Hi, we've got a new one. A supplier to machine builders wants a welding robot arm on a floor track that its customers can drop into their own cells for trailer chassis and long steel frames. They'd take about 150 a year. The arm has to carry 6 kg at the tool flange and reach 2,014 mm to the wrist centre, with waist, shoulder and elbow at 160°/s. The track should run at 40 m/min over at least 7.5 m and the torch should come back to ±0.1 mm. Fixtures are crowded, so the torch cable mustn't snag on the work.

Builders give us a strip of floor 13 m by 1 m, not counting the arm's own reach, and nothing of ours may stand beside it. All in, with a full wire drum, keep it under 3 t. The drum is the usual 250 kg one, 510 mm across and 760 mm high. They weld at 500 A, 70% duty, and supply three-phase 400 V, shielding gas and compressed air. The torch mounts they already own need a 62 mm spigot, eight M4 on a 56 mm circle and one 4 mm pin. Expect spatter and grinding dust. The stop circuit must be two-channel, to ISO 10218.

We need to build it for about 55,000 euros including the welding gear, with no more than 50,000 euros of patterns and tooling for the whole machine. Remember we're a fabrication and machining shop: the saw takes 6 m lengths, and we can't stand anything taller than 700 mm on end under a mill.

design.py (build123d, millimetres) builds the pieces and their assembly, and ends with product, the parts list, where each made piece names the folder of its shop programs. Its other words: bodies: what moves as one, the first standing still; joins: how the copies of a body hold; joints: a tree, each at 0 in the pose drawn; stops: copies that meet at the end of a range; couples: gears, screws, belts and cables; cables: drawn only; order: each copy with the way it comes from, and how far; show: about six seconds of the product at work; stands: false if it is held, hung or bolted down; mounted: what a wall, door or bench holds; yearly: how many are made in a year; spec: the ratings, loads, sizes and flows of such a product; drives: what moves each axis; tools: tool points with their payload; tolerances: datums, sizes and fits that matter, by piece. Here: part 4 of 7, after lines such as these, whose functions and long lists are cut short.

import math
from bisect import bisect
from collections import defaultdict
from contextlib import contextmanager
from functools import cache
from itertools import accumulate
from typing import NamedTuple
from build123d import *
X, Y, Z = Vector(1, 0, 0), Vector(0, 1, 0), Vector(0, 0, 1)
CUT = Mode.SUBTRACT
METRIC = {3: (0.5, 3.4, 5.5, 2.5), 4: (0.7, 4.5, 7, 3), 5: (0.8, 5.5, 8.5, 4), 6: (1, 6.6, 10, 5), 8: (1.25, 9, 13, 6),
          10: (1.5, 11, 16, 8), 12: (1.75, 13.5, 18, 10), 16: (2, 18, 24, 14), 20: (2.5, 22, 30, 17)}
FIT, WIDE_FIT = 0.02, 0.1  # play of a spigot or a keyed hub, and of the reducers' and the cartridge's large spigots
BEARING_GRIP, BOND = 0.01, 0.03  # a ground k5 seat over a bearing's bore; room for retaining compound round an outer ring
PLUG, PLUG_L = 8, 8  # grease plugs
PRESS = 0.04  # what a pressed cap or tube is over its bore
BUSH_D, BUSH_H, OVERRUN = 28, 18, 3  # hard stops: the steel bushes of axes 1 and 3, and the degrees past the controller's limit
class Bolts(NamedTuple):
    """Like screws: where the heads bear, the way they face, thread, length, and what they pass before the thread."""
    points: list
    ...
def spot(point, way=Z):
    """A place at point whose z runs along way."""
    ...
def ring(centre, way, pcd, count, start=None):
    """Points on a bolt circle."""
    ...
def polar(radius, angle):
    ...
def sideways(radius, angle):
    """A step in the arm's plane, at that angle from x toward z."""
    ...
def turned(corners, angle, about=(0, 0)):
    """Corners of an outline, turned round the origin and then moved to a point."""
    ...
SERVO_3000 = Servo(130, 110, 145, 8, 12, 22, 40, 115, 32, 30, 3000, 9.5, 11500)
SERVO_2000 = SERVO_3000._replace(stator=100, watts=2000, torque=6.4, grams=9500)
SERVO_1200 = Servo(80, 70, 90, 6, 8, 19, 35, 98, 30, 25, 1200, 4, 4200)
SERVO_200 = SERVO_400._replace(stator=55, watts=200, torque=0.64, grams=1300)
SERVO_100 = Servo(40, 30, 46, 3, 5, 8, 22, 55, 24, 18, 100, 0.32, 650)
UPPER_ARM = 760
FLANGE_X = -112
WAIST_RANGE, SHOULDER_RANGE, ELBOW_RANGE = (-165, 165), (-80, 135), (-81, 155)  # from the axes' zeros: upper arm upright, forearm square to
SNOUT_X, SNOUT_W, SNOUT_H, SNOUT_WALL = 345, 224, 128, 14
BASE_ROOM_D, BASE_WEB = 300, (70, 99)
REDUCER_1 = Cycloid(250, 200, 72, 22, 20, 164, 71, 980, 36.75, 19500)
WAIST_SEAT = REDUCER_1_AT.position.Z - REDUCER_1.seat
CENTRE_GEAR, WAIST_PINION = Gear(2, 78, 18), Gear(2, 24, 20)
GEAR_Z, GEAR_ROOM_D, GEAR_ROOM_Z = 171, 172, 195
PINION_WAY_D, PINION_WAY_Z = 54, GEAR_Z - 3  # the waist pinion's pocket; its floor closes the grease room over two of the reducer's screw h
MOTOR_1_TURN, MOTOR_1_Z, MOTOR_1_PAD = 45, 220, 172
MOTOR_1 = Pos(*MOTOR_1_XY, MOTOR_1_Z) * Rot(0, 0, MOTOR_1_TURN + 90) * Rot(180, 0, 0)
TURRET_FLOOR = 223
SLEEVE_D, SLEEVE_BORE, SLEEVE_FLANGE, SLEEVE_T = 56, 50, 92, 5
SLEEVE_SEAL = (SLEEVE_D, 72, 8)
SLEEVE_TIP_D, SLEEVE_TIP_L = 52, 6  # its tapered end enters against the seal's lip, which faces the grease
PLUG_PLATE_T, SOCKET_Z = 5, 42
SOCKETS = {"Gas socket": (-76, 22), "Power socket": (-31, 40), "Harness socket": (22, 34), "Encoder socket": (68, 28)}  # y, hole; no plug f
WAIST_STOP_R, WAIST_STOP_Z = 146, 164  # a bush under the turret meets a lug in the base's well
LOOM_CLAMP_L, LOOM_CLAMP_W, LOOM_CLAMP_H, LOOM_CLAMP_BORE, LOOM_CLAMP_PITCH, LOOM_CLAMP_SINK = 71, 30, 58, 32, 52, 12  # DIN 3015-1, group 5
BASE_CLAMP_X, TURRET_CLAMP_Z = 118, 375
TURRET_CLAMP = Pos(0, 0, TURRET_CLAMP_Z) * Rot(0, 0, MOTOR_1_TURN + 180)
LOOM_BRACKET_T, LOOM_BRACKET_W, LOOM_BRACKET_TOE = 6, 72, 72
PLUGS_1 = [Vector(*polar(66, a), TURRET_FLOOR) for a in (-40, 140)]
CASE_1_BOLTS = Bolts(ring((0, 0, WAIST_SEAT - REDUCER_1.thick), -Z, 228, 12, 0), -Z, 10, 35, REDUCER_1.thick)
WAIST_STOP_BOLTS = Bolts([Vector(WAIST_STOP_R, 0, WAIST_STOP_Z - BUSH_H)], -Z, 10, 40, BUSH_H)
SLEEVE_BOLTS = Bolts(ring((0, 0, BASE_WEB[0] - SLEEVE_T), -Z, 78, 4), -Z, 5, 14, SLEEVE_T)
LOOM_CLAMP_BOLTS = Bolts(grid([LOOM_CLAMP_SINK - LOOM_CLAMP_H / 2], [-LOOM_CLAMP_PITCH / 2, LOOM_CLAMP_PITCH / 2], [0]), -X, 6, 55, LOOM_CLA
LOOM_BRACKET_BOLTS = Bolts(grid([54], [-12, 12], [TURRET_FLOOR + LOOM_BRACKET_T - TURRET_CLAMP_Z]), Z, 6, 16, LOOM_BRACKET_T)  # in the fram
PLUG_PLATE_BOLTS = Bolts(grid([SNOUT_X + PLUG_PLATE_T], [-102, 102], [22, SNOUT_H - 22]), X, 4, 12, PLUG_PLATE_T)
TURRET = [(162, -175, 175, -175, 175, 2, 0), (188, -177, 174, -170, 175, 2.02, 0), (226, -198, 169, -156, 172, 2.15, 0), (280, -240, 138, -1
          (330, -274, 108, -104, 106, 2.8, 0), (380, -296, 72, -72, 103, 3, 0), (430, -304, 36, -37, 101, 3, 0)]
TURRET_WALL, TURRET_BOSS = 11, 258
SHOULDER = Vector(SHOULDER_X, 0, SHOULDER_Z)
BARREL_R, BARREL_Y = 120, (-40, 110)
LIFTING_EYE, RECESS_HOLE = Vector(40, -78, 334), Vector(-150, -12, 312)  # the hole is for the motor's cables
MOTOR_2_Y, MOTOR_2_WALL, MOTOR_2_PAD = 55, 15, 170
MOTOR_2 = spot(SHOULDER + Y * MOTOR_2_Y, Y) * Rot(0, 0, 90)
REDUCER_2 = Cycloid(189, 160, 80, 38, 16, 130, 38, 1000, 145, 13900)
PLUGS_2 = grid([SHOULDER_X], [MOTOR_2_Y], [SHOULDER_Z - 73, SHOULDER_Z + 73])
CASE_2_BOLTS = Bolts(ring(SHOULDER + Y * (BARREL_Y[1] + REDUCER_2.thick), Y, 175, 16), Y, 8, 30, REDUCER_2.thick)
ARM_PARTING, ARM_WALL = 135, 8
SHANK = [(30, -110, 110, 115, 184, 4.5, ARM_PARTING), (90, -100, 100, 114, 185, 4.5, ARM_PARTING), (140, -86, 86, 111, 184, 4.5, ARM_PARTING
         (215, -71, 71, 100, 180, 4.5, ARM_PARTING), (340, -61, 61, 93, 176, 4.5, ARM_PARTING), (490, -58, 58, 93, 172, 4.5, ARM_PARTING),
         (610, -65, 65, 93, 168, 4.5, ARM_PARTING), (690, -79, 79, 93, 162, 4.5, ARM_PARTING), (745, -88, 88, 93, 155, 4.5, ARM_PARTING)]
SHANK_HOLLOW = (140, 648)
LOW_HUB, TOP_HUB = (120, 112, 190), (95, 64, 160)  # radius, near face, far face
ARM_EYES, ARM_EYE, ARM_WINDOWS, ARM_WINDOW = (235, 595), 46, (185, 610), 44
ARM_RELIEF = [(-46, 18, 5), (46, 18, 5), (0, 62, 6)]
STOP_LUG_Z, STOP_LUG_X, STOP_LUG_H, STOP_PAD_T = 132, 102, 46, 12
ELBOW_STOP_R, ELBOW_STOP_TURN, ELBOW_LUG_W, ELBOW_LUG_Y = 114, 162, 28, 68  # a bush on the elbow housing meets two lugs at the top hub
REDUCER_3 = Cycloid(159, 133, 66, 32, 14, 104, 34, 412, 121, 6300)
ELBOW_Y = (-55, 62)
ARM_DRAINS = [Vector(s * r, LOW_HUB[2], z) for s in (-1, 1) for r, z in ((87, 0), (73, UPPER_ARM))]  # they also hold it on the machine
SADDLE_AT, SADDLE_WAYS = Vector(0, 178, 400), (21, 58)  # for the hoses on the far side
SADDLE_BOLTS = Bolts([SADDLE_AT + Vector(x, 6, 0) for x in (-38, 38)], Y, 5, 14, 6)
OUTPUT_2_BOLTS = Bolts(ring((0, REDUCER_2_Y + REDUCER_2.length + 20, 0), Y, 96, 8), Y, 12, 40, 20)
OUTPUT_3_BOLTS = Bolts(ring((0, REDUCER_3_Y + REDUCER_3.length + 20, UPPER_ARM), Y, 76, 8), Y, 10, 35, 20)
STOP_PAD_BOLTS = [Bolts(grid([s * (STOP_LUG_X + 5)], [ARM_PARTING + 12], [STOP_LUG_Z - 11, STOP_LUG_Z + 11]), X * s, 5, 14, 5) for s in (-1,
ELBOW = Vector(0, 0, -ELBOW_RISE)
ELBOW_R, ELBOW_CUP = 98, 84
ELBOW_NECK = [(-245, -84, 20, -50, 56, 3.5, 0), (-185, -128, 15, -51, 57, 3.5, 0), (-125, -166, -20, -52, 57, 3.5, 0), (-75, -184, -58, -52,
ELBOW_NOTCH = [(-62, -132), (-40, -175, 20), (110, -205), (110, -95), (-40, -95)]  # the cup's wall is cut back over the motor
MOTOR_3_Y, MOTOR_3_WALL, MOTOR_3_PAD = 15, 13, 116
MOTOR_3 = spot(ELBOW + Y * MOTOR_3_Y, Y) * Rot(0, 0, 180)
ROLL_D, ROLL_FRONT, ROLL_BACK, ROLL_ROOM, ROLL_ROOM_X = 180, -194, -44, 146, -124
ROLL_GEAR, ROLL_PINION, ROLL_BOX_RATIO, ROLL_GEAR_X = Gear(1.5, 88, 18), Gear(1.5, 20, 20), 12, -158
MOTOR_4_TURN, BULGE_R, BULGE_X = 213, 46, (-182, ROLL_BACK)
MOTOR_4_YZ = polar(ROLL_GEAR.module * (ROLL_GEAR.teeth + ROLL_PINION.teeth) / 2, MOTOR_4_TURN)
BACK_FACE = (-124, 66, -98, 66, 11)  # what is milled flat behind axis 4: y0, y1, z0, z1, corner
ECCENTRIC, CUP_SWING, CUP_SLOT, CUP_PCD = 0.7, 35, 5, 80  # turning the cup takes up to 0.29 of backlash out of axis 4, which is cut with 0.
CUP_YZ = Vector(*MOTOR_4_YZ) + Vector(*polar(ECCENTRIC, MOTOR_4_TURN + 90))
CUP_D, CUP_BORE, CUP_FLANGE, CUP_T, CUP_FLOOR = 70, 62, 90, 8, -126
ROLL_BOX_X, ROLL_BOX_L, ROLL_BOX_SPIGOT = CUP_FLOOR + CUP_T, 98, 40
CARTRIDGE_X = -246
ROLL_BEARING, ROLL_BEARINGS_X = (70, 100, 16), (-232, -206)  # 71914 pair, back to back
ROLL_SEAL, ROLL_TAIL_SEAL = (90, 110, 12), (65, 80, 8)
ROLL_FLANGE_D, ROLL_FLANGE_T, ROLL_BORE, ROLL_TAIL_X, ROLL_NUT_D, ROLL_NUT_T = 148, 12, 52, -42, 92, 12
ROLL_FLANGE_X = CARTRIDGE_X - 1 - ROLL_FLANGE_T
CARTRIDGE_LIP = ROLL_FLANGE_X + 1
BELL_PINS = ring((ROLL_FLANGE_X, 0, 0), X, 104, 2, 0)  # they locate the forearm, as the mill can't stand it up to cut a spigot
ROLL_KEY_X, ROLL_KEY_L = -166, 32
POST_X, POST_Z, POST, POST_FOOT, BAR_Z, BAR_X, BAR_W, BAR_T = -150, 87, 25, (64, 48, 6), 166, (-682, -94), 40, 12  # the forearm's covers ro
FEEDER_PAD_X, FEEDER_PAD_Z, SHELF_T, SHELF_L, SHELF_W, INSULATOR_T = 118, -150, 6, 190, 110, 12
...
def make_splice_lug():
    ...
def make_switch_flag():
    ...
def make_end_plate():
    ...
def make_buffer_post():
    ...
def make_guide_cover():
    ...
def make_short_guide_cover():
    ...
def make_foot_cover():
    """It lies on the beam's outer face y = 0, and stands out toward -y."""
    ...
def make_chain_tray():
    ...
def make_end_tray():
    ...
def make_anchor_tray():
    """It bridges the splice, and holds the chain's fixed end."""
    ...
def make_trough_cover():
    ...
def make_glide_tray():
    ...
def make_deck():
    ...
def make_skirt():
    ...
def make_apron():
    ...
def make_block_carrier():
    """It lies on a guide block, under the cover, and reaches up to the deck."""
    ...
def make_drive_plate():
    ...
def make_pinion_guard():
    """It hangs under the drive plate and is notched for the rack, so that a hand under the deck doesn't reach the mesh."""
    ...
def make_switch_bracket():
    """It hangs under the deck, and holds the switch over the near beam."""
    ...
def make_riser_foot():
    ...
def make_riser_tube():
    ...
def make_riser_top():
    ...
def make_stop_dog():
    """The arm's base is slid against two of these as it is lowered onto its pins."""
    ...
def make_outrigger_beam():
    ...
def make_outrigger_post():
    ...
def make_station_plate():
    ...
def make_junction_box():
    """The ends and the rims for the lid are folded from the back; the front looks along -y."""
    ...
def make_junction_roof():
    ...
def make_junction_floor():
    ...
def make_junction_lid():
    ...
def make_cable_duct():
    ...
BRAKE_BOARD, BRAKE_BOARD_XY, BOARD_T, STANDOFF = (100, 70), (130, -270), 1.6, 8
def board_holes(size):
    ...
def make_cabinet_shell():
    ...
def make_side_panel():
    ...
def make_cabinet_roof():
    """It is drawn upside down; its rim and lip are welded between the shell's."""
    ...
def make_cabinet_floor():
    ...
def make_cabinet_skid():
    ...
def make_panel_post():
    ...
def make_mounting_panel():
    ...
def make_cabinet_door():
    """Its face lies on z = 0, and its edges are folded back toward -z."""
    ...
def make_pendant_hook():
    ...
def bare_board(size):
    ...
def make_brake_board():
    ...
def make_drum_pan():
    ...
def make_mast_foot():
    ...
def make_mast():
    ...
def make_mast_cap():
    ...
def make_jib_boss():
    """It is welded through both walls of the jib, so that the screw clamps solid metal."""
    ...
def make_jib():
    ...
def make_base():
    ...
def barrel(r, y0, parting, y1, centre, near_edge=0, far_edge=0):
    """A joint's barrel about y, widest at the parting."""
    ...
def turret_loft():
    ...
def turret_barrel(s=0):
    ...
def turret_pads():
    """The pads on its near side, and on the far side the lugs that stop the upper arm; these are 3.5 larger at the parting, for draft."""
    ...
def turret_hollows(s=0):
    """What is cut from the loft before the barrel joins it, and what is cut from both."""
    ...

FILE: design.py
def teardrop(big, big_r, small, small_r):
    """The face round two circles and their tangents."""
    a, b = Vector(*big), Vector(*small)
    way = (b - a).normalized()
    side = [way.rotate(Axis.Z, s * math.degrees(math.acos((big_r - small_r) / (b - a).length))) for s in (1, -1)]
    return Face(Wire([Edge.make_three_point_arc(a + side[0] * big_r, a - way * big_r, a + side[1] * big_r), Edge.make_line(a + side[1] * big_r, b + side[1] * small_r),
                      Edge.make_three_point_arc(b + side[1] * small_r, b + way * small_r, b + side[0] * small_r), Edge.make_line(b + side[0] * small_r, a + side[0] * big_r)]))


def turret_boss(s=0):
    return revolved([(0, WAIST_SEAT - s), (TURRET_BOSS / 2, WAIST_SEAT - s), (TURRET_BOSS / 2, TURRET[0][0] + 5), (0, TURRET[0][0] + 5)])


def turret_casting(s=0):
    back, recess = turret_hollows(s)
    with BuildPart() as casting:
        add(turret_loft())
        add(turret_pads())
        add(back, mode=CUT)
        add(turret_barrel(s))
        add(recess, mode=CUT)
        add(turret_boss(s))
        add(turret_grease_room(), mode=CUT)
    return casting.part


def turret_grease_room():
    """Room for the centre gear, and the ring that lightens the floor round it."""
    with BuildPart() as room:
        add(revolved([(0, 100), (REDUCER_1.body / 2 - 4, 100), (REDUCER_1.body / 2 - 4, GEAR_Z - 5), (GEAR_ROOM_D / 2, GEAR_Z - 5), (GEAR_ROOM_D / 2, GEAR_ROOM_Z, 4),
                      (SLEEVE_D / 2 + 4, GEAR_ROOM_Z), (SLEEVE_D / 2 + 4, TURRET_FLOOR + 10), (0, TURRET_FLOOR + 10)]))
        add(Solid.revolve(Plane.XZ * outline([(134, 100), (162, 100), (158, 208, 8), (137, 208, 8)]), 250, Axis.Z).rotate(Axis.Z, MOTOR_1_TURN + 55))
    return room.part


def motor_bolts(servo, at, length):
    """The four screws in a motor's flange."""
    return Bolts([(at * Pos(*polar(servo.pcd / 2, 45 + 90 * k), -servo.plate)).position for k in range(4)], -Plane(at).z_dir, servo.m, length, servo.plate)


MOTOR_1_BOLTS = motor_bolts(SERVO_2000, MOTOR_1, 25)
MOTOR_2_BOLTS = motor_bolts(SERVO_3000, MOTOR_2, 22)
MOTOR_3_BOLTS = motor_bolts(SERVO_1200, MOTOR_3, 16)


def make_turret():
    with BuildPart() as turret:
        add(turret_casting())
        seat((0, 0, WAIST_SEAT), -Z, REDUCER_1.body, GEAR_Z - 2 - WAIST_SEAT)
        seat((0, 0, GEAR_ROOM_Z), -Z, SLEEVE_SEAL[1], SLEEVE_SEAL[2])
        tapped_holes(CASE_1_BOLTS)
        holes([(WAIST_STOP_R, 0, TURRET[0][0] - 1)], -Z, BUSH_D + 2, WAIST_STOP_Z - TURRET[0][0] + 1)
        tapped_holes(WAIST_STOP_BOLTS)
        rods([MOTOR_1.position], Z, MOTOR_1_PAD, 6, CUT)
        seat(MOTOR_1.position, Z, SERVO_2000.spigot, 8)
        holes([MOTOR_1.position], Z, PINION_WAY_D, MOTOR_1_Z - PINION_WAY_Z)
        tapped_holes(MOTOR_1_BOLTS)
        tapped_holes(LOOM_BRACKET_BOLTS, TURRET_CLAMP.inverse())
        rods([LIFTING_EYE], Z, 40, 40, CUT)
        taps([LIFTING_EYE], Z, 12, 24)
        holes(PLUGS_1, Z, PLUG - METRIC[PLUG][0], PLUGS_1[0].Z - GEAR_ROOM_Z)
        taps(PLUGS_1, Z, PLUG, PLUG_L + 3, blind=False)
        taps(PLUGS_2, -Y, PLUG, MOTOR_2_WALL, blind=False)
        seat(SHOULDER + Y * BARREL_Y[1], Y, REDUCER_2.body, BARREL_Y[1] - MOTOR_2_Y - MOTOR_2_WALL)
        rods([MOTOR_2.position], -Y, MOTOR_2_PAD, 4, CUT)
        seat(MOTOR_2.position, -Y, SERVO_3000.spigot, MOTOR_2_WALL)
        tapped_holes(CASE_2_BOLTS)
        tapped_holes(MOTOR_2_BOLTS, through=MOTOR_2_WALL)
        zero_holes("Turret")
    return turret.part


def upper_arm_skin(s=0):
    with BuildPart() as skin:
        add(body(SHANK, at=UPRIGHT))
        add(barrel(LOW_HUB[0], LOW_HUB[1] - s, ARM_PARTING, LOW_HUB[2], (0, 0, 0), far_edge=10))
        add(barrel(TOP_HUB[0], TOP_HUB[1] - s, ARM_PARTING, TOP_HUB[2], (0, 0, UPPER_ARM), far_edge=12))
        add(drafted(oblong(-STOP_LUG_X - 3, STOP_LUG_X + 3, STOP_LUG_Z - STOP_LUG_H / 2, STOP_LUG_Z + STOP_LUG_H / 2, 6), SIDE.offset(-ARM_PARTING), -32, 16))
        add(drafted(oblong(-50, 50, SADDLE_AT.Z - 16, SADDLE_AT.Z + 16, 6), SIDE.offset(-ARM_PARTING), ARM_PARTING - SADDLE_AT.Y - s, 0))
        half, aside = ELBOW_LUG_W / 2 + 1.5, math.degrees(math.asin((BUSH_D + ELBOW_LUG_W) / 2 / ELBOW_STOP_R))  # 1.5 wider at the parting, for draft
        for limit, way in zip(ELBOW_RANGE, (-1, 1)):
            lug = turned(oblong(TOP_HUB[0] - 9, ELBOW_STOP_R + 16, -half, half, 5), ELBOW_STOP_TURN - limit - way * (OVERRUN + aside), (0, UPPER_ARM))
            add(drafted(lug, SIDE.offset(-ARM_PARTING), -10, ARM_PARTING - ELBOW_LUG_Y))
    return skin.part


def arm_cups():
    """At each hub: its centre, radius and faces, the reducer, and the screws."""
    return [(Vector(0, 0, 0), *LOW_HUB, REDUCER_2, OUTPUT_2_BOLTS), (Z * UPPER_ARM, *TOP_HUB, REDUCER_3, OUTPUT_3_BOLTS)]


def arm_eye(z):
    """A triangular core hole in the near face; its tip points along the arm, away from the middle."""
    tip = -1 if z < UPPER_ARM / 2 else 1
    return [(tip * ARM_EYE / 2, z - tip * ARM_EYE / 2, 6), (0, z + tip * ARM_EYE / 2, 6), (-tip * ARM_EYE / 2, z - tip * ARM_EYE / 2, 6)]


def upper_arm_hollows(s=0):
    with BuildPart() as rooms:
        add(body(SHANK, ARM_WALL, at=UPRIGHT))
        block(-200, 200, 0, 300, *SHANK_HOLLOW, Mode.INTERSECT)
        for z in ARM_EYES:
            prism(arm_eye(z), SIDE, -ARM_PARTING, -75)
        prism(ARM_RELIEF, Plane((0, SHANK[2][3] + 3, SHANK[2][0]), x_dir=X, z_dir=(0, SHANK[2][0] - SHANK[3][0], SHANK[3][3] - SHANK[2][3])), 0, 25)
        rods([(0, ARM_PARTING, z) for z in ARM_WINDOWS], Y, ARM_WINDOW, 65)  # cable windows
        for centre, _, near, far, reducer, bolts in arm_cups():
            floor, cup, back = bolts.points[0].Y - bolts.grip - 4, reducer.flange / 2 + 4, reducer.output / 2 + 6
            add(revolved([(0, near - 8), (cup + 1, near - 8), (cup, floor, 4), (back + 6, floor), (back + 4, floor - s), (0, floor - s)] if s else
                         [(0, near - 8), (cup + 1, near - 8), (cup, floor, 4), (0, floor)], spot(centre, Y)))
            add(revolved([(0, bolts.points[0].Y + 3), (back, bolts.points[0].Y + 3, 3), (back + 3, far + 8), (0, far + 8)], spot(centre, Y)))
    return rooms.part


def make_upper_arm():
    with BuildPart() as arm:
        add(upper_arm_skin())
        add(upper_arm_hollows(), mode=CUT)
        for centre, _, _, _, reducer, bolts in arm_cups():
            heads = bolts.points[0].Y
            seat(centre + Y * (heads - bolts.grip - 4), -Y, reducer.output, 4)
            rods([centre + Y * heads], Y, reducer.output, 4, CUT)
            pass_holes(bolts)
        holes(ARM_DRAINS, Y, 7, 100)
        for bolts in STOP_PAD_BOLTS:
            side = bolts.way.X
            block(side * STOP_LUG_X, side * (STOP_LUG_X + 10), ARM_PARTING - 20, ARM_PARTING + 36, STOP_LUG_Z - STOP_LUG_H / 2 - 1, STOP_LUG_Z + STOP_LUG_H / 2 + 1, CUT)
            tapped_holes(bolts)
        tapped_holes(SADDLE_BOLTS, through=18)
        zero_holes("Upper arm")
    return arm.part


def bulge_outline(grow=0):
    y, z, r = *MOTOR_4_YZ, BULGE_R + grow
    return [(0, z + r + 2), (y - r, z + r, r - 1), (y - r, z - r, r - 1), (0, z - r - 2)]


def elbow_boss(s=0):
    """It carries the stop's bush."""
    return revolved([(0, -36), (BUSH_D / 2 + 2, -36), (BUSH_D / 2 + 1, s), (0, s)], spot(ELBOW_STOP, Y))


def elbow_skin(s=0):
    r = ROLL_D / 2
    with BuildPart() as skin:
        add(revolved([(0, ROLL_FRONT - s), (r, ROLL_FRONT - s), (r, -112, 40), (60, ROLL_BACK - 6), (58 - s / 3, ROLL_BACK + s), (0, ROLL_BACK + s)], spot((0, 0, 0), X)))
        add(barrel(ELBOW_R, ELBOW_Y[0], 0, ELBOW_Y[1] + s, ELBOW, near_edge=6))
        add(body(ELBOW_NECK, at=UPRIGHT))
        add(Solid.make_loft([END.offset(x) * outline(bulge_outline(grow)).outer_wire() for x, grow in ((BULGE_X[0], -34), (BULGE_X[0] + 8, -14), (BULGE_X[0] + 30, 0), (BULGE_X[1] + s, 0))], ruled=True))
        add(drafted(oblong(40, FEEDER_PAD_X + 3, FEEDER_PAD_Z - 38, FEEDER_PAD_Z + 28, 8), SIDE, -36, 34))
        add(elbow_boss(s))
    return skin.part


def elbow_hollows(s=0):
    with BuildPart() as rooms:
        add(body(ELBOW_NECK, 11, at=UPRIGHT))  # the neck is hollow and opens into the motor's cup
        block(-300, 100, -100, 100, -205, -88, Mode.INTERSECT)
        rods([ELBOW + Y * (MOTOR_3_Y - 4)], Y, 2 * ELBOW_R - 14, 80, CUT)
        add(elbow_boss(), mode=CUT)
        add(revolved([(0, -75), (ELBOW_CUP + 3, -75), (ELBOW_CUP, MOTOR_3_Y - 3, 5), (0, MOTOR_3_Y - 3)], spot(ELBOW, Y)))
        prism(ELBOW_NOTCH, SIDE, 36, 75)
        r = ROLL_ROOM / 2 - 3
        add(revolved([(0, ROLL_FRONT - 10), (r, ROLL_FRONT - 10), (r, ROLL_ROOM_X + 14, 20), (47, ROLL_BACK - 18, 5), (36, ROLL_BACK - 16), (36, ROLL_BACK + 10), (0, ROLL_BACK + 10)], spot((0, 0, 0), X)))
        rods([(ROLL_GEAR_X - 7, *MOTOR_4_YZ)], X, CUP_D - 6, 135)
    return rooms.part


def make_elbow_housing():
    with BuildPart() as elbow:
        add(elbow_skin())
        add(elbow_hollows(), mode=CUT)
        seat(ELBOW + Y * ELBOW_Y[1], Y, REDUCER_3.body, ELBOW_Y[1] - MOTOR_3_Y - MOTOR_3_WALL)
        rods([MOTOR_3.position], -Y, MOTOR_3_PAD, 4, CUT)
        seat(MOTOR_3.position, -Y, SERVO_1200.spigot, MOTOR_3_WALL)
        tapped_holes(CASE_3_BOLTS)
        tapped_holes(MOTOR_3_BOLTS, through=MOTOR_3_WALL)
        taps(PLUGS_3, -Y, PLUG, MOTOR_3_WALL, blind=False)
        seat((ROLL_FRONT, 0, 0), -X, ROLL_ROOM, 8)
        prism(oblong(*BACK_FACE), END, ROLL_BACK, ROLL_BACK + 30, CUT)
        seat((ROLL_BACK, 0, 0), X, ROLL_TAIL_SEAL[1], ROLL_TAIL_SEAL[2])
        seat((BULGE_X[1], CUP_YZ.X, CUP_YZ.Y), X, CUP_D, BULGE_X[1] - CUP_FLOOR + 1)
        tapped_holes(CARTRIDGE_BOLTS)
        tapped_holes(CUP_BOLTS)
        block(POST_X - 34, POST_X + 34, -40, 40, POST_Z, POST_Z + 10, CUT)
        tapped_holes(POST_BOLTS)
        block(FEEDER_PAD_X, FEEDER_PAD_X + 10, -50, 50, FEEDER_PAD_Z - 50, FEEDER_PAD_Z + 50, CUT)
        tapped_holes(SHELF_BOLTS)
        tapped_holes(ELBOW_STOP_BOLTS)
        zero_holes("Elbow housing")
    return elbow.part


def forearm_skin(s=0):
    bell = [(r, x + (s if k == 0 else 0), *blend) for k, (x, r, *blend) in enumerate(BELL)]
    with BuildPart() as skin:
        add(revolved([(0, bell[0][1]), *bell, (0, bell[-1][1])], spot((0, 0, 0), X)))
        sections = [(PRONG, NEAR[2] - s), (PRONG, 0), (PRONG, 22), (FAR_PRONG, FAR[0] - 8), (FAR_PRONG, FAR[2] + s)]
        add(Solid.make_loft([SIDE.offset(-y) * outline(inset(corners, (abs(y) - FAR[2]) * math.tan(math.radians(1.1)))).outer_wire() for corners, y in sections], ruled=True))
        add(drafted(HUMP, SIDE, -HUMP_HALF, HUMP_HALF, 4))
    return skin.part


def forearm_hollows():
    dip = Vector(-math.cos(math.radians(TUNNEL_DIP)), 0, -math.sin(math.radians(TUNNEL_DIP)))
    room = [(r, x, *blend) for x, r, *blend in BELL_ROOM]
    with BuildPart() as rooms:
        add(revolved([(0, room[0][1]), *room, (0, room[-1][1])], spot((0, 0, 0), X)))
        rods([(TUNNEL_X, 0, 0)], dip, TUNNEL_D, 190)
        rods([(TUNNEL_X + 15, 0, 8)], Vector(-0.8, 0, 0.6), 24, 105)  # the wrist motors' cables
        prism([(-1115, NEAR[0]), (FORK_X, NEAR[0], 40), (FORK_X, FAR[0], 40), (-1115, FAR[0])], Plane.XY, -70, 100)
        prism(LEAD_ROOM, SIDE, -LEAD_ROOM_HALF, LEAD_ROOM_HALF)
        for window in WINDOWS:
            prism(oblong(*window, 6), SIDE, -FAR[2] - 5, -NEAR[2] + 5)
        for p in BELL_BOLTS.points:  # scallops for the screws
            out = Vector(0, p.Y, p.Z).normalized()
            prism([(-10, -10, 9.5), (30, -12), (30, 12), (-10, 10, 9.5)], Plane(p, x_dir=out, z_dir=-X), 0, 110)
    return rooms.part


def belt_pocket(side, stock=0):
    """The pocket in each prong, round the bosses of the cover's screws."""
    with BuildSketch() as pocket:
        add(outline(inset(PRONGS[side], PRONG_WALL + stock)))
        with Locations(*COVER_SCREWS[side]):
            Circle(COVER_BOSS + stock, mode=CUT)
        offset(amount=-POCKET_R)
        offset(amount=POCKET_R)
    return pocket.sketch


def make_forearm():
    with BuildPart() as forearm:
        add(forearm_skin())
        add(forearm_hollows(), mode=CUT)
        holes(BELL_PINS, X, 8, 11)
        pass_holes(BELL_BOLTS)
        for (_, floor, face), bolts in zip((NEAR, FAR), COVER_BOLTS):
            extrude(SIDE.offset(-floor) * belt_pocket(bolts.way.Y), amount=abs(face - floor), dir=bolts.way, mode=CUT)
            tapped_holes(bolts)
        rods([BEND + Y * NEAR[1]], -Y, WAVE_FLANGE + 1, NEAR[1] - NEAR[2], CUT)
        seat(BEND + Y * NEAR[1], -Y, WAVE_SPIGOT, 10)
        seat(BEND + Y * FAR[1], Y, TRUNNION_D, 10)
        tapped_holes(WAVE_BOLTS, through=NEAR[0] - NEAR[1])
        tapped_holes(TRUNNION_BOLTS, through=FAR[1] - FAR[0])
        tapped_holes(PLATE_5_BOLTS)
        tapped_holes(PLATE_6_BOLTS)
        zero_holes("Forearm")
    return forearm.part


# ---------------------------------------------------------------- turned, milled and cut pieces of the arm

def make_plug_plate():
    """It closes the back of the base; z = 0 lies on the casting."""
    with BuildPart() as plate:
        prism(oblong(-SNOUT_W / 2 + 2, SNOUT_W / 2 - 2, 3, SNOUT_H - 3, 8), Plane.XY, 0, PLUG_PLATE_T)
        for y, d in SOCKETS.values():
            holes([(y, SOCKET_Z, PLUG_PLATE_T)], Z, d + PANEL_PLAY, PLUG_PLATE_T)
        pass_holes(PLUG_PLATE_BOLTS, PLUG_PLATE_AT)
        tapped_holes(BATTERY_BOARD_BOLTS, PLUG_PLATE_AT, through=PLUG_PLATE_T)
    return plate.part


PLUG_PLATE_AT = END.offset(SNOUT_X).location
BATTERY_BOARD, BATTERY_PLUG, CELLS = (150, 44), (-58, 0), [(10, 10), (10, -10)]
BATTERY_BOARD_AT = Plane((SNOUT_X - STANDOFF, 0, SNOUT_H - SNOUT_WALL - 4 - BATTERY_BOARD[1] / 2), x_dir=-Y, z_dir=-X).location
BATTERY_BOARD_BOLTS = Bolts([(BATTERY_BOARD_AT * Pos(p + Z * BOARD_T)).position for p in board_holes(BATTERY_BOARD)], -X, 3, 14, BOARD_T + STANDOFF)


def make_battery_board():
    with BuildPart() as board:
        add(bare_board(BATTERY_BOARD))
        holes([(x + s * 23.3, y - s * 6, BOARD_T) for x, y in CELLS for s in (-1, 1)], Z, 2.6, BOARD_T)  # for the cell holders
    return board.part


SLEEVE_AT = Pos(0, 0, BASE_WEB[0] - SLEEVE_T)
SLEEVE_L = TURRET_FLOOR + 4 - SLEEVE_AT.position.Z

CABLE_SLEEVE = stepped([(SLEEVE_FLANGE, SLEEVE_T), (SLEEVE_D - FIT, SLEEVE_L - SLEEVE_TIP_L), (SLEEVE_D - FIT, SLEEVE_L, SLEEVE_TIP_D)], [(SLEEVE_BORE, SLEEVE_L)])


def make_cable_sleeve():
    with BuildPart() as sleeve:
        add(revolved(CABLE_SLEEVE))
        pass_holes(SLEEVE_BOLTS, SLEEVE_AT)
    return sleeve.part


def make_loom_bracket():
    """It stands on the turret's floor, opposite the motor, and holds the loom's clamp over the sleeve."""
    face, floor = LOOM_CLAMP_H / 2, TURRET_FLOOR - TURRET_CLAMP_Z
    with BuildPart() as bracket:
        prism(bent([(face, LOOM_CLAMP_W / 2), (face, floor), (LOOM_BRACKET_TOE, floor)], LOOM_BRACKET_T), SIDE, -LOOM_BRACKET_W / 2, LOOM_BRACKET_W / 2)
        pass_holes(LOOM_BRACKET_BOLTS)
        tapped_holes(LOOM_CLAMP_BOLTS, through=LOOM_BRACKET_T)
    return bracket.part


def gear_blank(gear, hub, hub_length, bore):
    """The teeth stand on z = 0, with the hub above them."""
    top = gear.width + hub_length
    return stepped([(gear.module * (gear.teeth + 2), gear.width), *([(hub, top)] if hub_length else [])], [(bore, top)])


WAIST_HUB, ROLL_HUB, ROLL_GEAR_HUB = (40, 20), (24, 9), (82, 32)  # diameter, length
WAIST_PINION_BLANK = gear_blank(WAIST_PINION, *WAIST_HUB, SERVO_2000.shaft)
ROLL_PINION_BLANK = gear_blank(ROLL_PINION, *ROLL_HUB, 14)
ROLL_GEAR_BLANK = gear_blank(ROLL_GEAR, *ROLL_GEAR_HUB, ROLL_BEARING[0])
TOOL_GEAR_HUB = (65, TOOL_GEAR_X - TOOL_BEARING_X - TOOL_BEARING[2])  # shrunk on with its hub against the bearing's inner ring, it holds 4 kN
TOOL_GEAR_BLANK = gear_blank(TOOL_GEAR, *TOOL_GEAR_HUB, TOOL_GEAR_SEAT)


def spur_gear(gear, blank, bore=0, hub=None, set_screw=0):
    with BuildPart() as piece:
        add(revolved(blank))
        cut_teeth(gear, 0)
        if bore:
            key(bore, 0, gear.width + hub[1], CUT)
        if set_screw:
            taps([(0, hub[0] / 2, gear.width + hub[1] / 2)], Y, set_screw, hub[0] / 2, blind=False)
    return piece.part


def make_waist_pinion():
    return spur_gear(WAIST_PINION, WAIST_PINION_BLANK, SERVO_2000.shaft, WAIST_HUB, 6)


def make_roll_pinion():
    return spur_gear(ROLL_PINION, ROLL_PINION_BLANK, 14, ROLL_HUB, 4)


def make_roll_gear():
    return spur_gear(ROLL_GEAR, ROLL_GEAR_BLANK, ROLL_BEARING[0], ROLL_GEAR_HUB)


def make_tool_gear():
    return spur_gear(TOOL_GEAR, TOOL_GEAR_BLANK)


STOP_PADS_AT = [spot((bolts.way.X * STOP_LUG_X, bolts.points[0].Y, STOP_LUG_Z), bolts.way) for bolts in STOP_PAD_BOLTS]
STOP_BUSH = stepped([(BUSH_D, BUSH_H)], [(METRIC[WAIST_STOP_BOLTS.m][1], BUSH_H)])


def make_stop_pad():
    with BuildPart() as buffer:
        prism(oblong(-14, 14, -20, 20, 3), Plane.XY, 0, STOP_PAD_T)
        pass_holes(STOP_PAD_BOLTS[0], STOP_PADS_AT[0], sink=STOP_PAD_T)
    return buffer.part


def make_stop_bush():
    with BuildPart() as bush:
        add(revolved(STOP_BUSH))
    return bush.part


ON_ROLL = spot((0, 0, 0), X)  # pieces of axis 4 are turned about z, which is the forearm's x
CARTRIDGE = stepped([(ROLL_D, ROLL_FRONT), (ROLL_ROOM - WIDE_FIT, ROLL_FRONT + 6)],
                    [(ROLL_FLANGE_D + 1, CARTRIDGE_X), (ROLL_SEAL[1], CARTRIDGE_X + ROLL_SEAL[2]), (ROLL_BEARING[1] + BOND, ROLL_BEARINGS_X[0] + ROLL_BEARING[2]), (92, ROLL_BEARINGS_X[1]),
                     (ROLL_BEARING[1] + BOND, ROLL_FRONT + 6)], CARTRIDGE_LIP)
ROLL_THREAD_X = ROLL_GEAR_X + ROLL_GEAR.width
ROLL_THREAD = (ROLL_THREAD_X - 2, ROLL_THREAD_X + ROLL_NUT_T + 1)
ROLL_SEATS = [(ROLL_BEARING[0] + BEARING_GRIP, ROLL_BEARINGS_X[1] + ROLL_BEARING[2]), (ROLL_BEARING[0] - FIT, ROLL_THREAD[0])]  # of the bearings and of the gear
ROLL_SHAFT = stepped([(ROLL_FLANGE_D, CARTRIDGE_X - 1), (ROLL_SEAL[0], ROLL_BEARINGS_X[0] - 2), (80, ROLL_BEARINGS_X[0]), *ROLL_SEATS, (ROLL_BEARING[0], ROLL_THREAD[1]), (ROLL_TAIL_SEAL[0], ROLL_TAIL_X)],
                     [(ROLL_BORE, ROLL_TAIL_X)], ROLL_FLANGE_X)
BELL_PIN_L, BELL_PIN_DEPTH = 16, 7


def make_roll_cartridge():
    with BuildPart() as cartridge:
        add(revolved(CARTRIDGE))
        pass_holes(CARTRIDGE_BOLTS, ON_ROLL, sink=20)
        zero_holes("Roll cartridge", ON_ROLL)
    return cartridge.part


def roll_key(play=0):
    return sunk_key(ROLL_BEARING[0], ROLL_KEY_X, ROLL_KEY_L, 7, play)


def make_roll_shaft():
    with BuildPart() as shaft:
        add(revolved(ROLL_SHAFT))
        prism(*roll_key(), CUT)
        tapped_holes(BELL_BOLTS, ON_ROLL, through=ROLL_FLANGE_T)
        holes([(ON_ROLL.inverse() * Pos(p)).position for p in BELL_PINS], -Z, 8, BELL_PIN_DEPTH)
    return shaft.part


def make_key(shape):
    with BuildPart() as piece:
        prism(*shape(-FIT / 2))
    return piece.part


def make_lock_nut():
    with BuildPart() as nut:
        add(revolved(stepped([(ROLL_NUT_D - 8, 3, ROLL_NUT_D), (ROLL_NUT_D, ROLL_NUT_T)], [(ROLL_BEARING[0], ROLL_NUT_T)])))
        with PolarLocations(ROLL_NUT_D / 2, 4):
            Box(7, 8, 3 * ROLL_NUT_T, mode=CUT)
    return nut.part


CUP_AT = spot((0, CUP_YZ.X, CUP_YZ.Y), X)
ECCENTRIC_CUP = stepped([(CUP_D - FIT, BULGE_X[1]), (CUP_FLANGE, BULGE_X[1] + CUP_T)], [(ROLL_BOX_SPIGOT - 4, ROLL_BOX_X), (CUP_BORE, BULGE_X[1] + CUP_T)], CUP_FLOOR)
CUP_ARCS = [Edge.make_circle(CUP_PCD / 2, Plane.XY.offset(BULGE_X[1]), a - CUP_SWING, a + CUP_SWING) for a in range(0, 360, 90)]


def make_eccentric_cup():
    """It carries the gearbox off its own centre; turning it in its slots sets the backlash."""
    with BuildPart() as cup:
        add(revolved(ECCENTRIC_CUP))
        holes([(CUP_AT.inverse() * Pos(CUP_FLOOR, *MOTOR_4_YZ)).position], -Z, ROLL_BOX_SPIGOT, CUP_T)
        pass_holes(ROLL_BOX_BOLTS, CUP_AT)
        for arc in CUP_ARCS:
            extrude(Face(Wire([arc]).offset_2d(CUP_SLOT / 2)), amount=CUP_T, dir=Z, mode=CUT)
    return cup.part


POST_FOOT_AT, HOSE_BAR_AT = Pos(POST_X, 0, POST_Z), Pos(0, 0, BAR_Z)
POST_H = BAR_Z - POST_Z - POST_FOOT[2]


def make_post_foot():
    length, width, t = POST_FOOT
    with BuildPart() as foot:
        prism(oblong(-length / 2, length / 2, -width / 2, width / 2, 5), Plane.XY, 0, t)
        pass_holes(POST_BOLTS, POST_FOOT_AT)
    return foot.part


def make_hose_post():
    with BuildPart() as post:
        box_tube(POST, POST, 2, 3, Plane.XY, 0, POST_H)
    return post.part


def make_hose_bar():
    with BuildPart() as bar:
        prism(oblong(*BAR_X, -BAR_W / 2, BAR_W / 2, 4), Plane.XY, 0, BAR_T)
        pass_holes(CLAMP_BOLTS, HOSE_BAR_AT)
    return bar.part


SHELF_AT = Pos(FEEDER_PAD_X, 0, FEEDER_Z[0] - INSULATOR_T)


def make_feeder_shelf():
    with BuildPart() as shelf:
        prism(bent([(SHELF_L, 0), (0, 0), (0, -76)], SHELF_T), SIDE, -SHELF_W / 2, SHELF_W / 2)
        pass_holes(SHELF_BOLTS, SHELF_AT)
        holes(within(FEEDER_BOLTS, SHELF_AT).points, -Z, COLLAR_HOLE, FEEDER_GRIP)
    return shelf.part


def make_feeder_insulator():
    with BuildPart() as plate:
        prism(oblong(16, SHELF_L, -SHELF_W / 2, SHELF_W / 2, 6), Plane.XY, 0, INSULATOR_T)
        holes(within(FEEDER_BOLTS, SHELF_AT).points, -Z, COLLAR_HOLE, FEEDER_GRIP)
    return plate.part


def forearm_cover(side):
    """Its inner face lies on y = 0; side: -1 for the near one, 1 for the far one."""
    with BuildPart() as cover:
        prism(PRONGS[side], SIDE, 0, -side * COVER_T)
        chamfer(cover.faces().sort_by(Axis.Y)[-1 if side > 0 else 0].edges(), COVER_BEVEL)
        holes([(x, side * COVER_T, z) for x, z in COVER_SCREWS[side]], Y * side, 4.5, COVER_T)
    return cover.part


def make_near_cover():
    return forearm_cover(-1)


def make_far_cover():
    return forearm_cover(1)


def on_belt(belt, y):
    return BEND + sideways(belt_span(belt), BELT_TILT) + Y * y


MOTOR_5 = spot(on_belt(BELT_5, NEAR[1]), -Y)
MOTOR_5_BOLTS = motor_bolts(SERVO_200, MOTOR_5, 12)
TOOL_BOX = spot(on_belt(BELT_6, FAR[1]), Y)
TOOL_BOX_BOLTS = Bolts(ring(TOOL_BOX.position + Y * MOTOR_PLATE_T, Y, 34, 4), Y, 3, 10, MOTOR_PLATE_T)
MOTOR_6 = TOOL_BOX * Pos(0, 0, -TOOL_BOX_L)
MOTOR_6_BOLTS = motor_bolts(SERVO_100, MOTOR_6, 12)


def motor_plate(bolts, at, corners, spigot):
    """The holes for the fixing screws are slots along the belt, to tighten it."""
    half = METRIC[bolts.m][1] / 2
    prism(corners, Plane.XY, 0, MOTOR_PLATE_T)
    holes([(0, 0, MOTOR_PLATE_T)], Z, spigot, MOTOR_PLATE_T)
    for p in within(bolts, at).points:
        slot = oblong(BELT_SLOT[0] - half, BELT_SLOT[1] + half, -half, half, half - 0.01)
        prism(turned(slot, -BELT_TILT * bolts.way.Y, (p.X, p.Y)), Plane.XY, 0, MOTOR_PLATE_T, CUT)


def make_bend_motor_plate():
    with BuildPart() as plate:
        motor_plate(PLATE_5_BOLTS, MOTOR_5, oblong(-58, 55, -31, 31, 4), SERVO_200.spigot + 0.2)
        tapped_holes(MOTOR_5_BOLTS, MOTOR_5, through=MOTOR_PLATE_T)
    return plate.part


def make_tool_motor_plate():
    with BuildPart() as plate:
        motor_plate(PLATE_6_BOLTS, TOOL_BOX, [(-47, -21, 4), (12, -21, 4), (44, 1, 4), (51, 9, 4), (51, 26, 4), (-47, 26, 4)], 26.2)
        pass_holes(TOOL_BOX_BOLTS, TOOL_BOX)
    return plate.part


TRUNNION_AT = spot(BEND, Y)
MITRE_SHAFT_AT = TRUNNION_AT * Rot(0, 0, -90)  # its pulley's set screw looks along the belt's pocket
TRUNNION_END = FAR[1] + TRUNNION_T
TRUNNION_START = CHEEK_Y[1] - CHEEK_BEARING[2]
MITRE_BEARING_Y = TRUNNION_END - 2 - SMALL_BEARING[2]
PULLEY_Y = (NEAR[2] + 0.5 + PULLEY_HUB + BELT_5.width + PULLEY_PLAY + 2 * PULLEY_RIM, TRUNNION_END + 1)  # where the hubs end
TRUNNION = stepped([(CHEEK_BEARING[0] + BEARING_GRIP, CHEEK_Y[1]), (33, FAR[0]), (TRUNNION_D - FIT, FAR[1]), (TRUNNION_FLANGE, TRUNNION_END)],
                   [(SMALL_BEARING[1] + BOND, MITRE_BEARING_Y + SMALL_BEARING[2]), (SMALL_BEARING[1] - 3, TRUNNION_END)], TRUNNION_START)


def make_trunnion():
    """It carries the wrist's far bearing outside, and the mitre shaft inside."""
    with BuildPart() as trunnion:
        add(revolved(TRUNNION))
        pass_holes(TRUNNION_BOLTS, TRUNNION_AT)
    return trunnion.part


WRIST_TOP = [(CHEEK_R, CHEEK_R, CHEEK_R - 0.01), (HEAD_X[1] + 10, CHEEK_R, 11), (HEAD_X[1] - 2, HEAD_H / 2, 4), (HEAD_X[0], HEAD_H / 2)]
WRIST_SIDE = WRIST_TOP + [(x, -z, *r) for x, z, *r in WRIST_TOP[::-1]]
HEAD = oblong(*CHEEK_Y, -HEAD_H / 2, HEAD_H / 2, 6)
WAY = [(WAY_X, WAY_Y[0], 12), (CHEEK_R + 25, WAY_Y[0]), (CHEEK_R + 25, WAY_Y[1]), (WAY_X, WAY_Y[1], 12)]
TOOL_GEAR_ROOM, SIDE_BORE_DEPTH, WAY_BORE, WAY_BORE_X, TOMMY_FLOOR = 72.5, 72, 48, -32, SIDE_Y + 10
TOMMY_SLOT = oblong(TOMMY_X - 2, TOMMY_X + 2, -TOMMY_WINDOW / 2, TOMMY_WINDOW / 2, 1.99)
SLEEVE_SCREW = Bolts([Vector(-42, SIDE_Y, SIDE_ECCENTRIC + (SIDE_SLEEVE_D - FIT) / 2 + 10)], Z, 5, 10, 0, "ISO4026")
SIDE_SLEEVE_AT = spot((0, SIDE_Y, SIDE_ECCENTRIC), X)


def make_wrist_body():
    with BuildPart() as wrist:
        prism(HEAD, END, HEAD_X[0], CHEEK_R)
        prism(WRIST_SIDE, SIDE, -CHEEK_Y[1], -CHEEK_Y[0], Mode.INTERSECT)
        prism(WAY, Plane.XY, -HEAD_H, HEAD_H, CUT)
        for d, floor in ((WAY_BORE, WAY_BORE_X), (GUIDE_D, GUIDE_X[1]), (TOOL_GEAR_ROOM, SIDE_SLEEVE_X[0])):
            holes([(HEAD_X[0], 0, 0)], -X, d, floor - HEAD_X[0])
        seat((HEAD_X[0], 0, 0), -X, TOOL_BEARING[1], TOOL_BEARING_X + TOOL_BEARING[2] - HEAD_X[0])
        for d, depth in ((SIDE_SLEEVE_D, SIDE_BORE_DEPTH), (SIDE_COLLAR[0] + 0.5, SIDE_SLEEVE_X[0] + SIDE_COLLAR[1] - HEAD_X[0])):
            holes([(HEAD_X[0], SIDE_Y, SIDE_ECCENTRIC)], -X, d, depth)
        seat((0, CHEEK_Y[0], 0), -Y, WAVE_OUTPUT, WAVE_Y - CHEEK_Y[0])
        seat((0, CHEEK_Y[1], 0), Y, CHEEK_BEARING[1] + BOND, CHEEK_BEARING[2])
        for d, floor in zip(MITRE_ROOM, (CHEEK_BOLTS.points[0].Y, PILOT_Y)):
            holes([(0, CHEEK_Y[1], 0)], Y, d, CHEEK_Y[1] - floor)
        prism(TOMMY_SLOT, SIDE, -CHEEK_Y[1], -TOMMY_FLOOR, CUT)
        pass_holes(CHEEK_BOLTS)
        tapped_holes(CAP_BOLTS)
        taps(SLEEVE_SCREW.points, Z, 5, 14, blind=False)
        rods(SLEEVE_SCREW.points, Z, 6, CHEEK_R, CUT)
        zero_holes("Wrist body")
    return wrist.part


PILOT_END = PILOT_Y + PILOT_BEARING[2]
PILOT_OUTSIDE = [(MITRE_ROOM[0] - 0.1, PILOT_Y), (MITRE_ROOM[1] + 2 * PRESS, PILOT_END - 1), (PILOT_BEARING[1] + 4, PILOT_END)]
PILOT_SEAT = PILOT_BEARING[1] + BOND + PILOT_CLOSURE
PILOT_RELIEF = (PILOT_BEARING[1] - 2.5, PILOT_Y - 0.5)  # under the inner ring: diameter, floor
CABLE_GUIDE = stepped([(GUIDE_SEAL[0], SIDE_SLEEVE_X[0]), (GUIDE_D + PRESS, GUIDE_X[1])], [(GUIDE_BORE, GUIDE_X[1])], GUIDE_X[0])


def make_pilot_cap():
    """It closes the mitre gears' grease room, and carries the shaft's inner bearing."""
    with BuildPart() as cap:
        add(revolved(stepped(PILOT_OUTSIDE, start=WAY_Y[1])))
        holes([(0, 0, PILOT_END)], Z, PILOT_RELIEF[0], PILOT_END - PILOT_RELIEF[1])
        seat((0, 0, PILOT_END), Z, PILOT_SEAT, PILOT_BEARING[2])
    return cap.part


def make_cable_guide():
    with BuildPart() as guide:
        add(revolved(CABLE_GUIDE))
    return guide.part


ON_TOOL = spot((0, 0, 0), X)  # pieces of axis 6 are turned about z, which is the wrist's x
TOOL_END = TOOL_GEAR_X + TOOL_GEAR.width
TOOL_STEPS = [(TOOL_SPIGOT - FIT, FLANGE_X + TOOL_SPIGOT_H - 1), (TOOL_SEAL[0], TOOL_BEARING_X), (TOOL_BEARING[0] + BEARING_GRIP, TOOL_BEARING_X + TOOL_BEARING[2] - 0.2), (TOOL_GEAR_SEAT + SHRINK_FIT, TOOL_END)]
TOOL_FLANGE = stepped(TOOL_STEPS, [(TOOL_BORE, TOOL_END - GUIDE_SEAL[2]), (GUIDE_SEAL[1], TOOL_END)], FLANGE_X)
TOOL_PIN = Vector(FLANGE_X, 0, TOOL_PCD / 2)


def make_wrist_cap():
    with BuildPart() as cap:
        prism(HEAD, END, CAP_X, CAP_BACK)
        holes([(CAP_X, 0, 0)], -X, CAP_BORE, CAP_BACK - CAP_X)
        seat((CAP_X, 0, 0), -X, *TOOL_SEAL[1:])
        seat((CAP_BACK, 0, 0), X, TOOL_BEARING[1], CAP_BACK - TOOL_BEARING_X)
        pass_holes(CAP_BOLTS, sink=6)
        zero_holes("Wrist cap")
    return cap.part


def make_tool_flange():
    with BuildPart() as flange:
        add(revolved(TOOL_FLANGE))
        tapped_holes(MOUNT_BOLTS, ON_TOOL)
        holes([(ON_TOOL.inverse() * Pos(TOOL_PIN)).position], -Z, 4, 6)
    return flange.part


SIDE_BEARINGS_X = (SIDE_SLEEVE_X[0], SIDE_SLEEVE_X[1] - SMALL_BEARING[2])
SIDE_SLEEVE = stepped([(SIDE_COLLAR[0], SIDE_SLEEVE_X[0] + SIDE_COLLAR[1]), (SIDE_SLEEVE_D - FIT, SIDE_SLEEVE_X[1])], [(SMALL_BEARING[1] - 3, SIDE_SLEEVE_X[1])], SIDE_SLEEVE_X[0])
SIDE_SHAFT = stepped([(TOOL_PINION.module * (TOOL_PINION.teeth + 2), TOOL_GEAR_X + TOOL_PINION.width), (SMALL_BEARING[0] + 2, SIDE_SLEEVE_X[0]), (SMALL_BEARING[0], -9)], start=TOOL_GEAR_X)
MITRE_SHAFT = stepped([(PILOT_BEARING[0], PILOT_END + 0.5), (SMALL_BEARING[0], SIDE_Y + MITRE_BACK + SHIM_T), (SMALL_BEARING[0] + 3, MITRE_BEARING_Y), (SMALL_BEARING[0], FAR[2] - 2)], start=PILOT_Y + 0.3)
SIDE_TURN = mesh(0, TOOL_GEAR, TOOL_PINION)
MITRE_TURN = (180 / MITRE.teeth - SIDE_TURN) % (360 / MITRE.teeth)  # of the side shaft's mitre gear against its pinion
SIDE_PIN_WAY = Y.rotate(Axis.Z, MITRE_TURN)
TOMMY_WAYS = [Vector(*polar(1, a)) for a in TOMMY_HOLES]


def pulley_key(play=0):
    return sunk_key(SMALL_BEARING[0], PULLEY_Y[1] + 2.5 + PULLEY_KEY_L / 2, PULLEY_KEY_L, 3, play)


def make_mitre_shaft():
    with BuildPart() as shaft:
        add(revolved(MITRE_SHAFT))
        prism(*pulley_key(), CUT)
        holes([(0, 6, SIDE_Y + MITRE_PIN_Z)], Y, MITRE_PIN, 12)
    return shaft.part


def make_side_sleeve():
    """Its bearing seats lie off its centre, and its collar takes the mitre gear's place from the wrist."""
    with BuildPart() as sleeve:
        add(revolved(SIDE_SLEEVE))
        for x, way in zip(SIDE_SLEEVE_X, (-Z, Z)):
            holes([(0, -SIDE_ECCENTRIC, x)], way, SMALL_BEARING[1] + BOND, SMALL_BEARING[2])
        for way in TOMMY_WAYS:
            holes([way * (SIDE_SLEEVE_D / 2) + Z * TOMMY_X], way, TOMMY_D, TOMMY_D)
    return sleeve.part


def make_side_shaft():
    with BuildPart() as shaft:
        add(revolved(SIDE_SHAFT))
        cut_teeth(TOOL_PINION, TOOL_GEAR_X)
        holes([SIDE_PIN_WAY * 6 - Z * MITRE_PIN_Z], SIDE_PIN_WAY, MITRE_PIN, 12)
    return shaft.part


TORCH_MOUNT = stepped([(MOUNT_D, MOUNT_X[0] - 0.5)], [(MOUNT_BORE, FLANGE_X), (TOOL_SPIGOT, MOUNT_X[0] - 0.5)], MOUNT_X[1])


def make_torch_mount():
    with BuildPart() as mount:
        add(revolved(TORCH_MOUNT))
        pass_holes(MOUNT_BOLTS, ON_TOOL, sink=5)
        tapped_holes(SHOCK_BOLTS, ON_TOOL)
        holes([(ON_TOOL.inverse() * Pos(TOOL_PIN)).position], Z, 4, 6)
        zero_holes("Torch mount", ON_TOOL)
    return mount.part


YOKE_AT = END.offset(MOUNT_X[1] - YOKE_T).location


def make_sensor_yoke():
    r = MOUNT_D / 2
    with BuildPart() as yoke:
        prism([(-r, -r, r - 0.01), (r, -r, r - 0.01), (r, 20, 40), (YOKE_W / 2, 52, 20), (YOKE_W / 2, YOKE_TOP), (-YOKE_W / 2, YOKE_TOP), (-YOKE_W / 2, 52, 20), (-r, 20, 40)], Plane.XY, 0, YOKE_T)
        holes([(0, 0, YOKE_T)], Z, MOUNT_BORE, YOKE_T)
        prism(oblong(-11, 11, 50, 66, 6), Plane.XY, 0, YOKE_T, CUT)
        pass_holes(SHOCK_BOLTS, YOKE_AT)
        tapped_holes(ARM_PLATE_BOLTS, YOKE_AT)
    return yoke.part


ARM_PLATE_AT = Pos(0, 0, YOKE_TOP)


def make_sensor_plate():
    with BuildPart() as plate:
        prism(oblong(*ARM_PLATE_X, -YOKE_W / 2, YOKE_W / 2, 6), Plane.XY, 0, ARM_PLATE_T)
        for bolts in (ARM_PLATE_BOLTS, SENSOR_BOLTS):
            pass_holes(bolts, ARM_PLATE_AT)
    return plate.part


NOZZLE_END = NOZZLE_L - NOZZLE_LAP
NOZZLE_THREAD = NOZZLE_LAP + 3
NOZZLE = stepped([(NOZZLE_D, NOZZLE_END - 20), (NOZZLE_D, NOZZLE_END, 21)], [(NECK_D, NOZZLE_THREAD - NOZZLE_LAP), (NECK_D - NOZZLE_PITCH, TIP_COLLAR), (18, NOZZLE_END)], -NOZZLE_LAP)


def make_gas_nozzle():
    with BuildPart() as nozzle:
        add(revolved(NOZZLE))
    return nozzle.part


# ---------------------------------------------------------------- bill of materials

ORANGE, GREY, WHITE, DARK, BLACK = "#f56a14 paint", "#66707f paint", "#f2f3f6 paint", "#33363f paint", "#17171a paint"
STEEL, PLATE, IRON, CAST_ALU, ALU, GEAR_STEEL = "mild steel S235", "steel DC01", "cast iron", "aluminium A356", "aluminium 6061-T6", "alloy steel 42CrMo4"
PIECES, SHAPES = {}, {}


def made(name, shape, material, finish, **more):
    PIECES[name], SHAPES[name] = {"folder": name.lower().replace(" ", "_"), "material": material, "finish": finish, **more}, shape


def bought(name, shape, sold_as, material, finish, grams, **more):
    PIECES[name], SHAPES[name] = {"bought": sold_as, "material": material, "finish": finish, "grams": round(grams, 1), **more}, shape


def thread(d, pitch, start, end, male=False):
    return {"male": male, "d": d, "pitch": pitch, "from": start, "to": end}


made("Bed beam", make_bed_beam, STEEL, GREY)
made("Long bed beam", make_long_bed_beam, STEEL, GREY)
made("Cross tie", make_cross_tie, STEEL, GREY)
made("Foot plate", make_foot_plate, STEEL, GREY)
made("Rail seat", make_rail_seat, STEEL, GREY)
made("Long rail seat", make_long_rail_seat, STEEL, GREY)
made("Rack seat", make_rack_seat, STEEL, GREY)
made("Splice lug", make_splice_lug, STEEL, GREY)
made("Switch flag", make_switch_flag, STEEL, GREY)
made("End plate", make_end_plate, STEEL, GREY)
made("Buffer post", make_buffer_post, STEEL, GREY)
made("Guide cover", make_guide_cover, PLATE, "#7b8696 paint")
made("Short guide cover", make_short_guide_cover, PLATE, "#7b8696 paint")
made("Foot cover", make_foot_cover, PLATE, "#7b8696 paint")
made("Chain tray", make_chain_tray, PLATE, DARK)
made("End tray", make_end_tray, PLATE, DARK)
made("Anchor tray", make_anchor_tray, PLATE, DARK)
made("Trough cover", make_trough_cover, PLATE, "#a9abb0 paint")
made("Glide tray", make_glide_tray, PLATE, "#a9abb0 paint")
made("Deck", make_deck, STEEL, WHITE)
made("Skirt", make_skirt, STEEL, WHITE)
made("Apron", make_apron, PLATE, WHITE)
made("Block carrier", make_block_carrier, STEEL, "blackened steel")
made("Drive plate", make_drive_plate, STEEL, "blackened steel")
made("Pinion guard", make_pinion_guard, PLATE, DARK)

made("Switch bracket", make_switch_bracket, STEEL, "zinc steel")
made("Riser foot", make_riser_foot, STEEL, GREY)
made("Riser tube", make_riser_tube, STEEL, GREY)
made("Riser top", make_riser_top, STEEL, GREY)
made("Stop dog", make_stop_dog, "steel C45", "blackened steel")
made("Outrigger beam", make_outrigger_beam, STEEL, GREY)
made("Outrigger post", make_outrigger_post, STEEL, GREY)
made("Station plate", make_station_plate, STEEL, GREY)
made("Junction box", make_junction_box, PLATE, "#7b8696 paint")
made("Junction floor", make_junction_floor, PLATE, "#7b8696 paint")
made("Junction roof", make_junction_roof, PLATE, "#7b8696 paint")
made("Junction lid", make_junction_lid, PLATE, "#7b8696 paint")
made("Cable duct", make_cable_duct, PLATE, "#7b8696 paint")
made("Cabinet shell", make_cabinet_shell, PLATE, DARK)
made("Side panel", make_side_panel, PLATE, DARK)
made("Cabinet roof", make_cabinet_roof, PLATE, DARK)
made("Cabinet floor", make_cabinet_floor, PLATE, DARK)
made("Cabinet skid", make_cabinet_skid, STEEL, DARK)
made("Panel post", make_panel_post, STEEL, DARK)
made("Mounting panel", make_mounting_panel, STEEL, "zinc steel")
made("Cabinet door", make_cabinet_door, PLATE, ORANGE)
made("Pendant hook", make_pendant_hook, PLATE, DARK)
made("Brake board", make_brake_board, "FR4", "green")
made("Drum pan", make_drum_pan, PLATE, WHITE)
made("Mast foot", make_mast_foot, STEEL, WHITE)
made("Mast", make_mast, STEEL, WHITE)
made("Mast cap", make_mast_cap, STEEL, WHITE)
made("Jib", make_jib, STEEL, WHITE)
made("Jib boss", make_jib_boss, STEEL, WHITE)
made("Base", make_base, IRON, ORANGE)
made("Plug plate", make_plug_plate, "aluminium 5052-H32", "aluminium")
made("Battery board", make_battery_board, "FR4", "green")
made("Cable sleeve", make_cable_sleeve, "steel C45", "blackened steel")
made("Turret", make_turret, IRON, ORANGE)
made("Waist pinion", make_waist_pinion, GEAR_STEEL, "steel")
made("Upper arm", make_upper_arm, IRON, ORANGE)
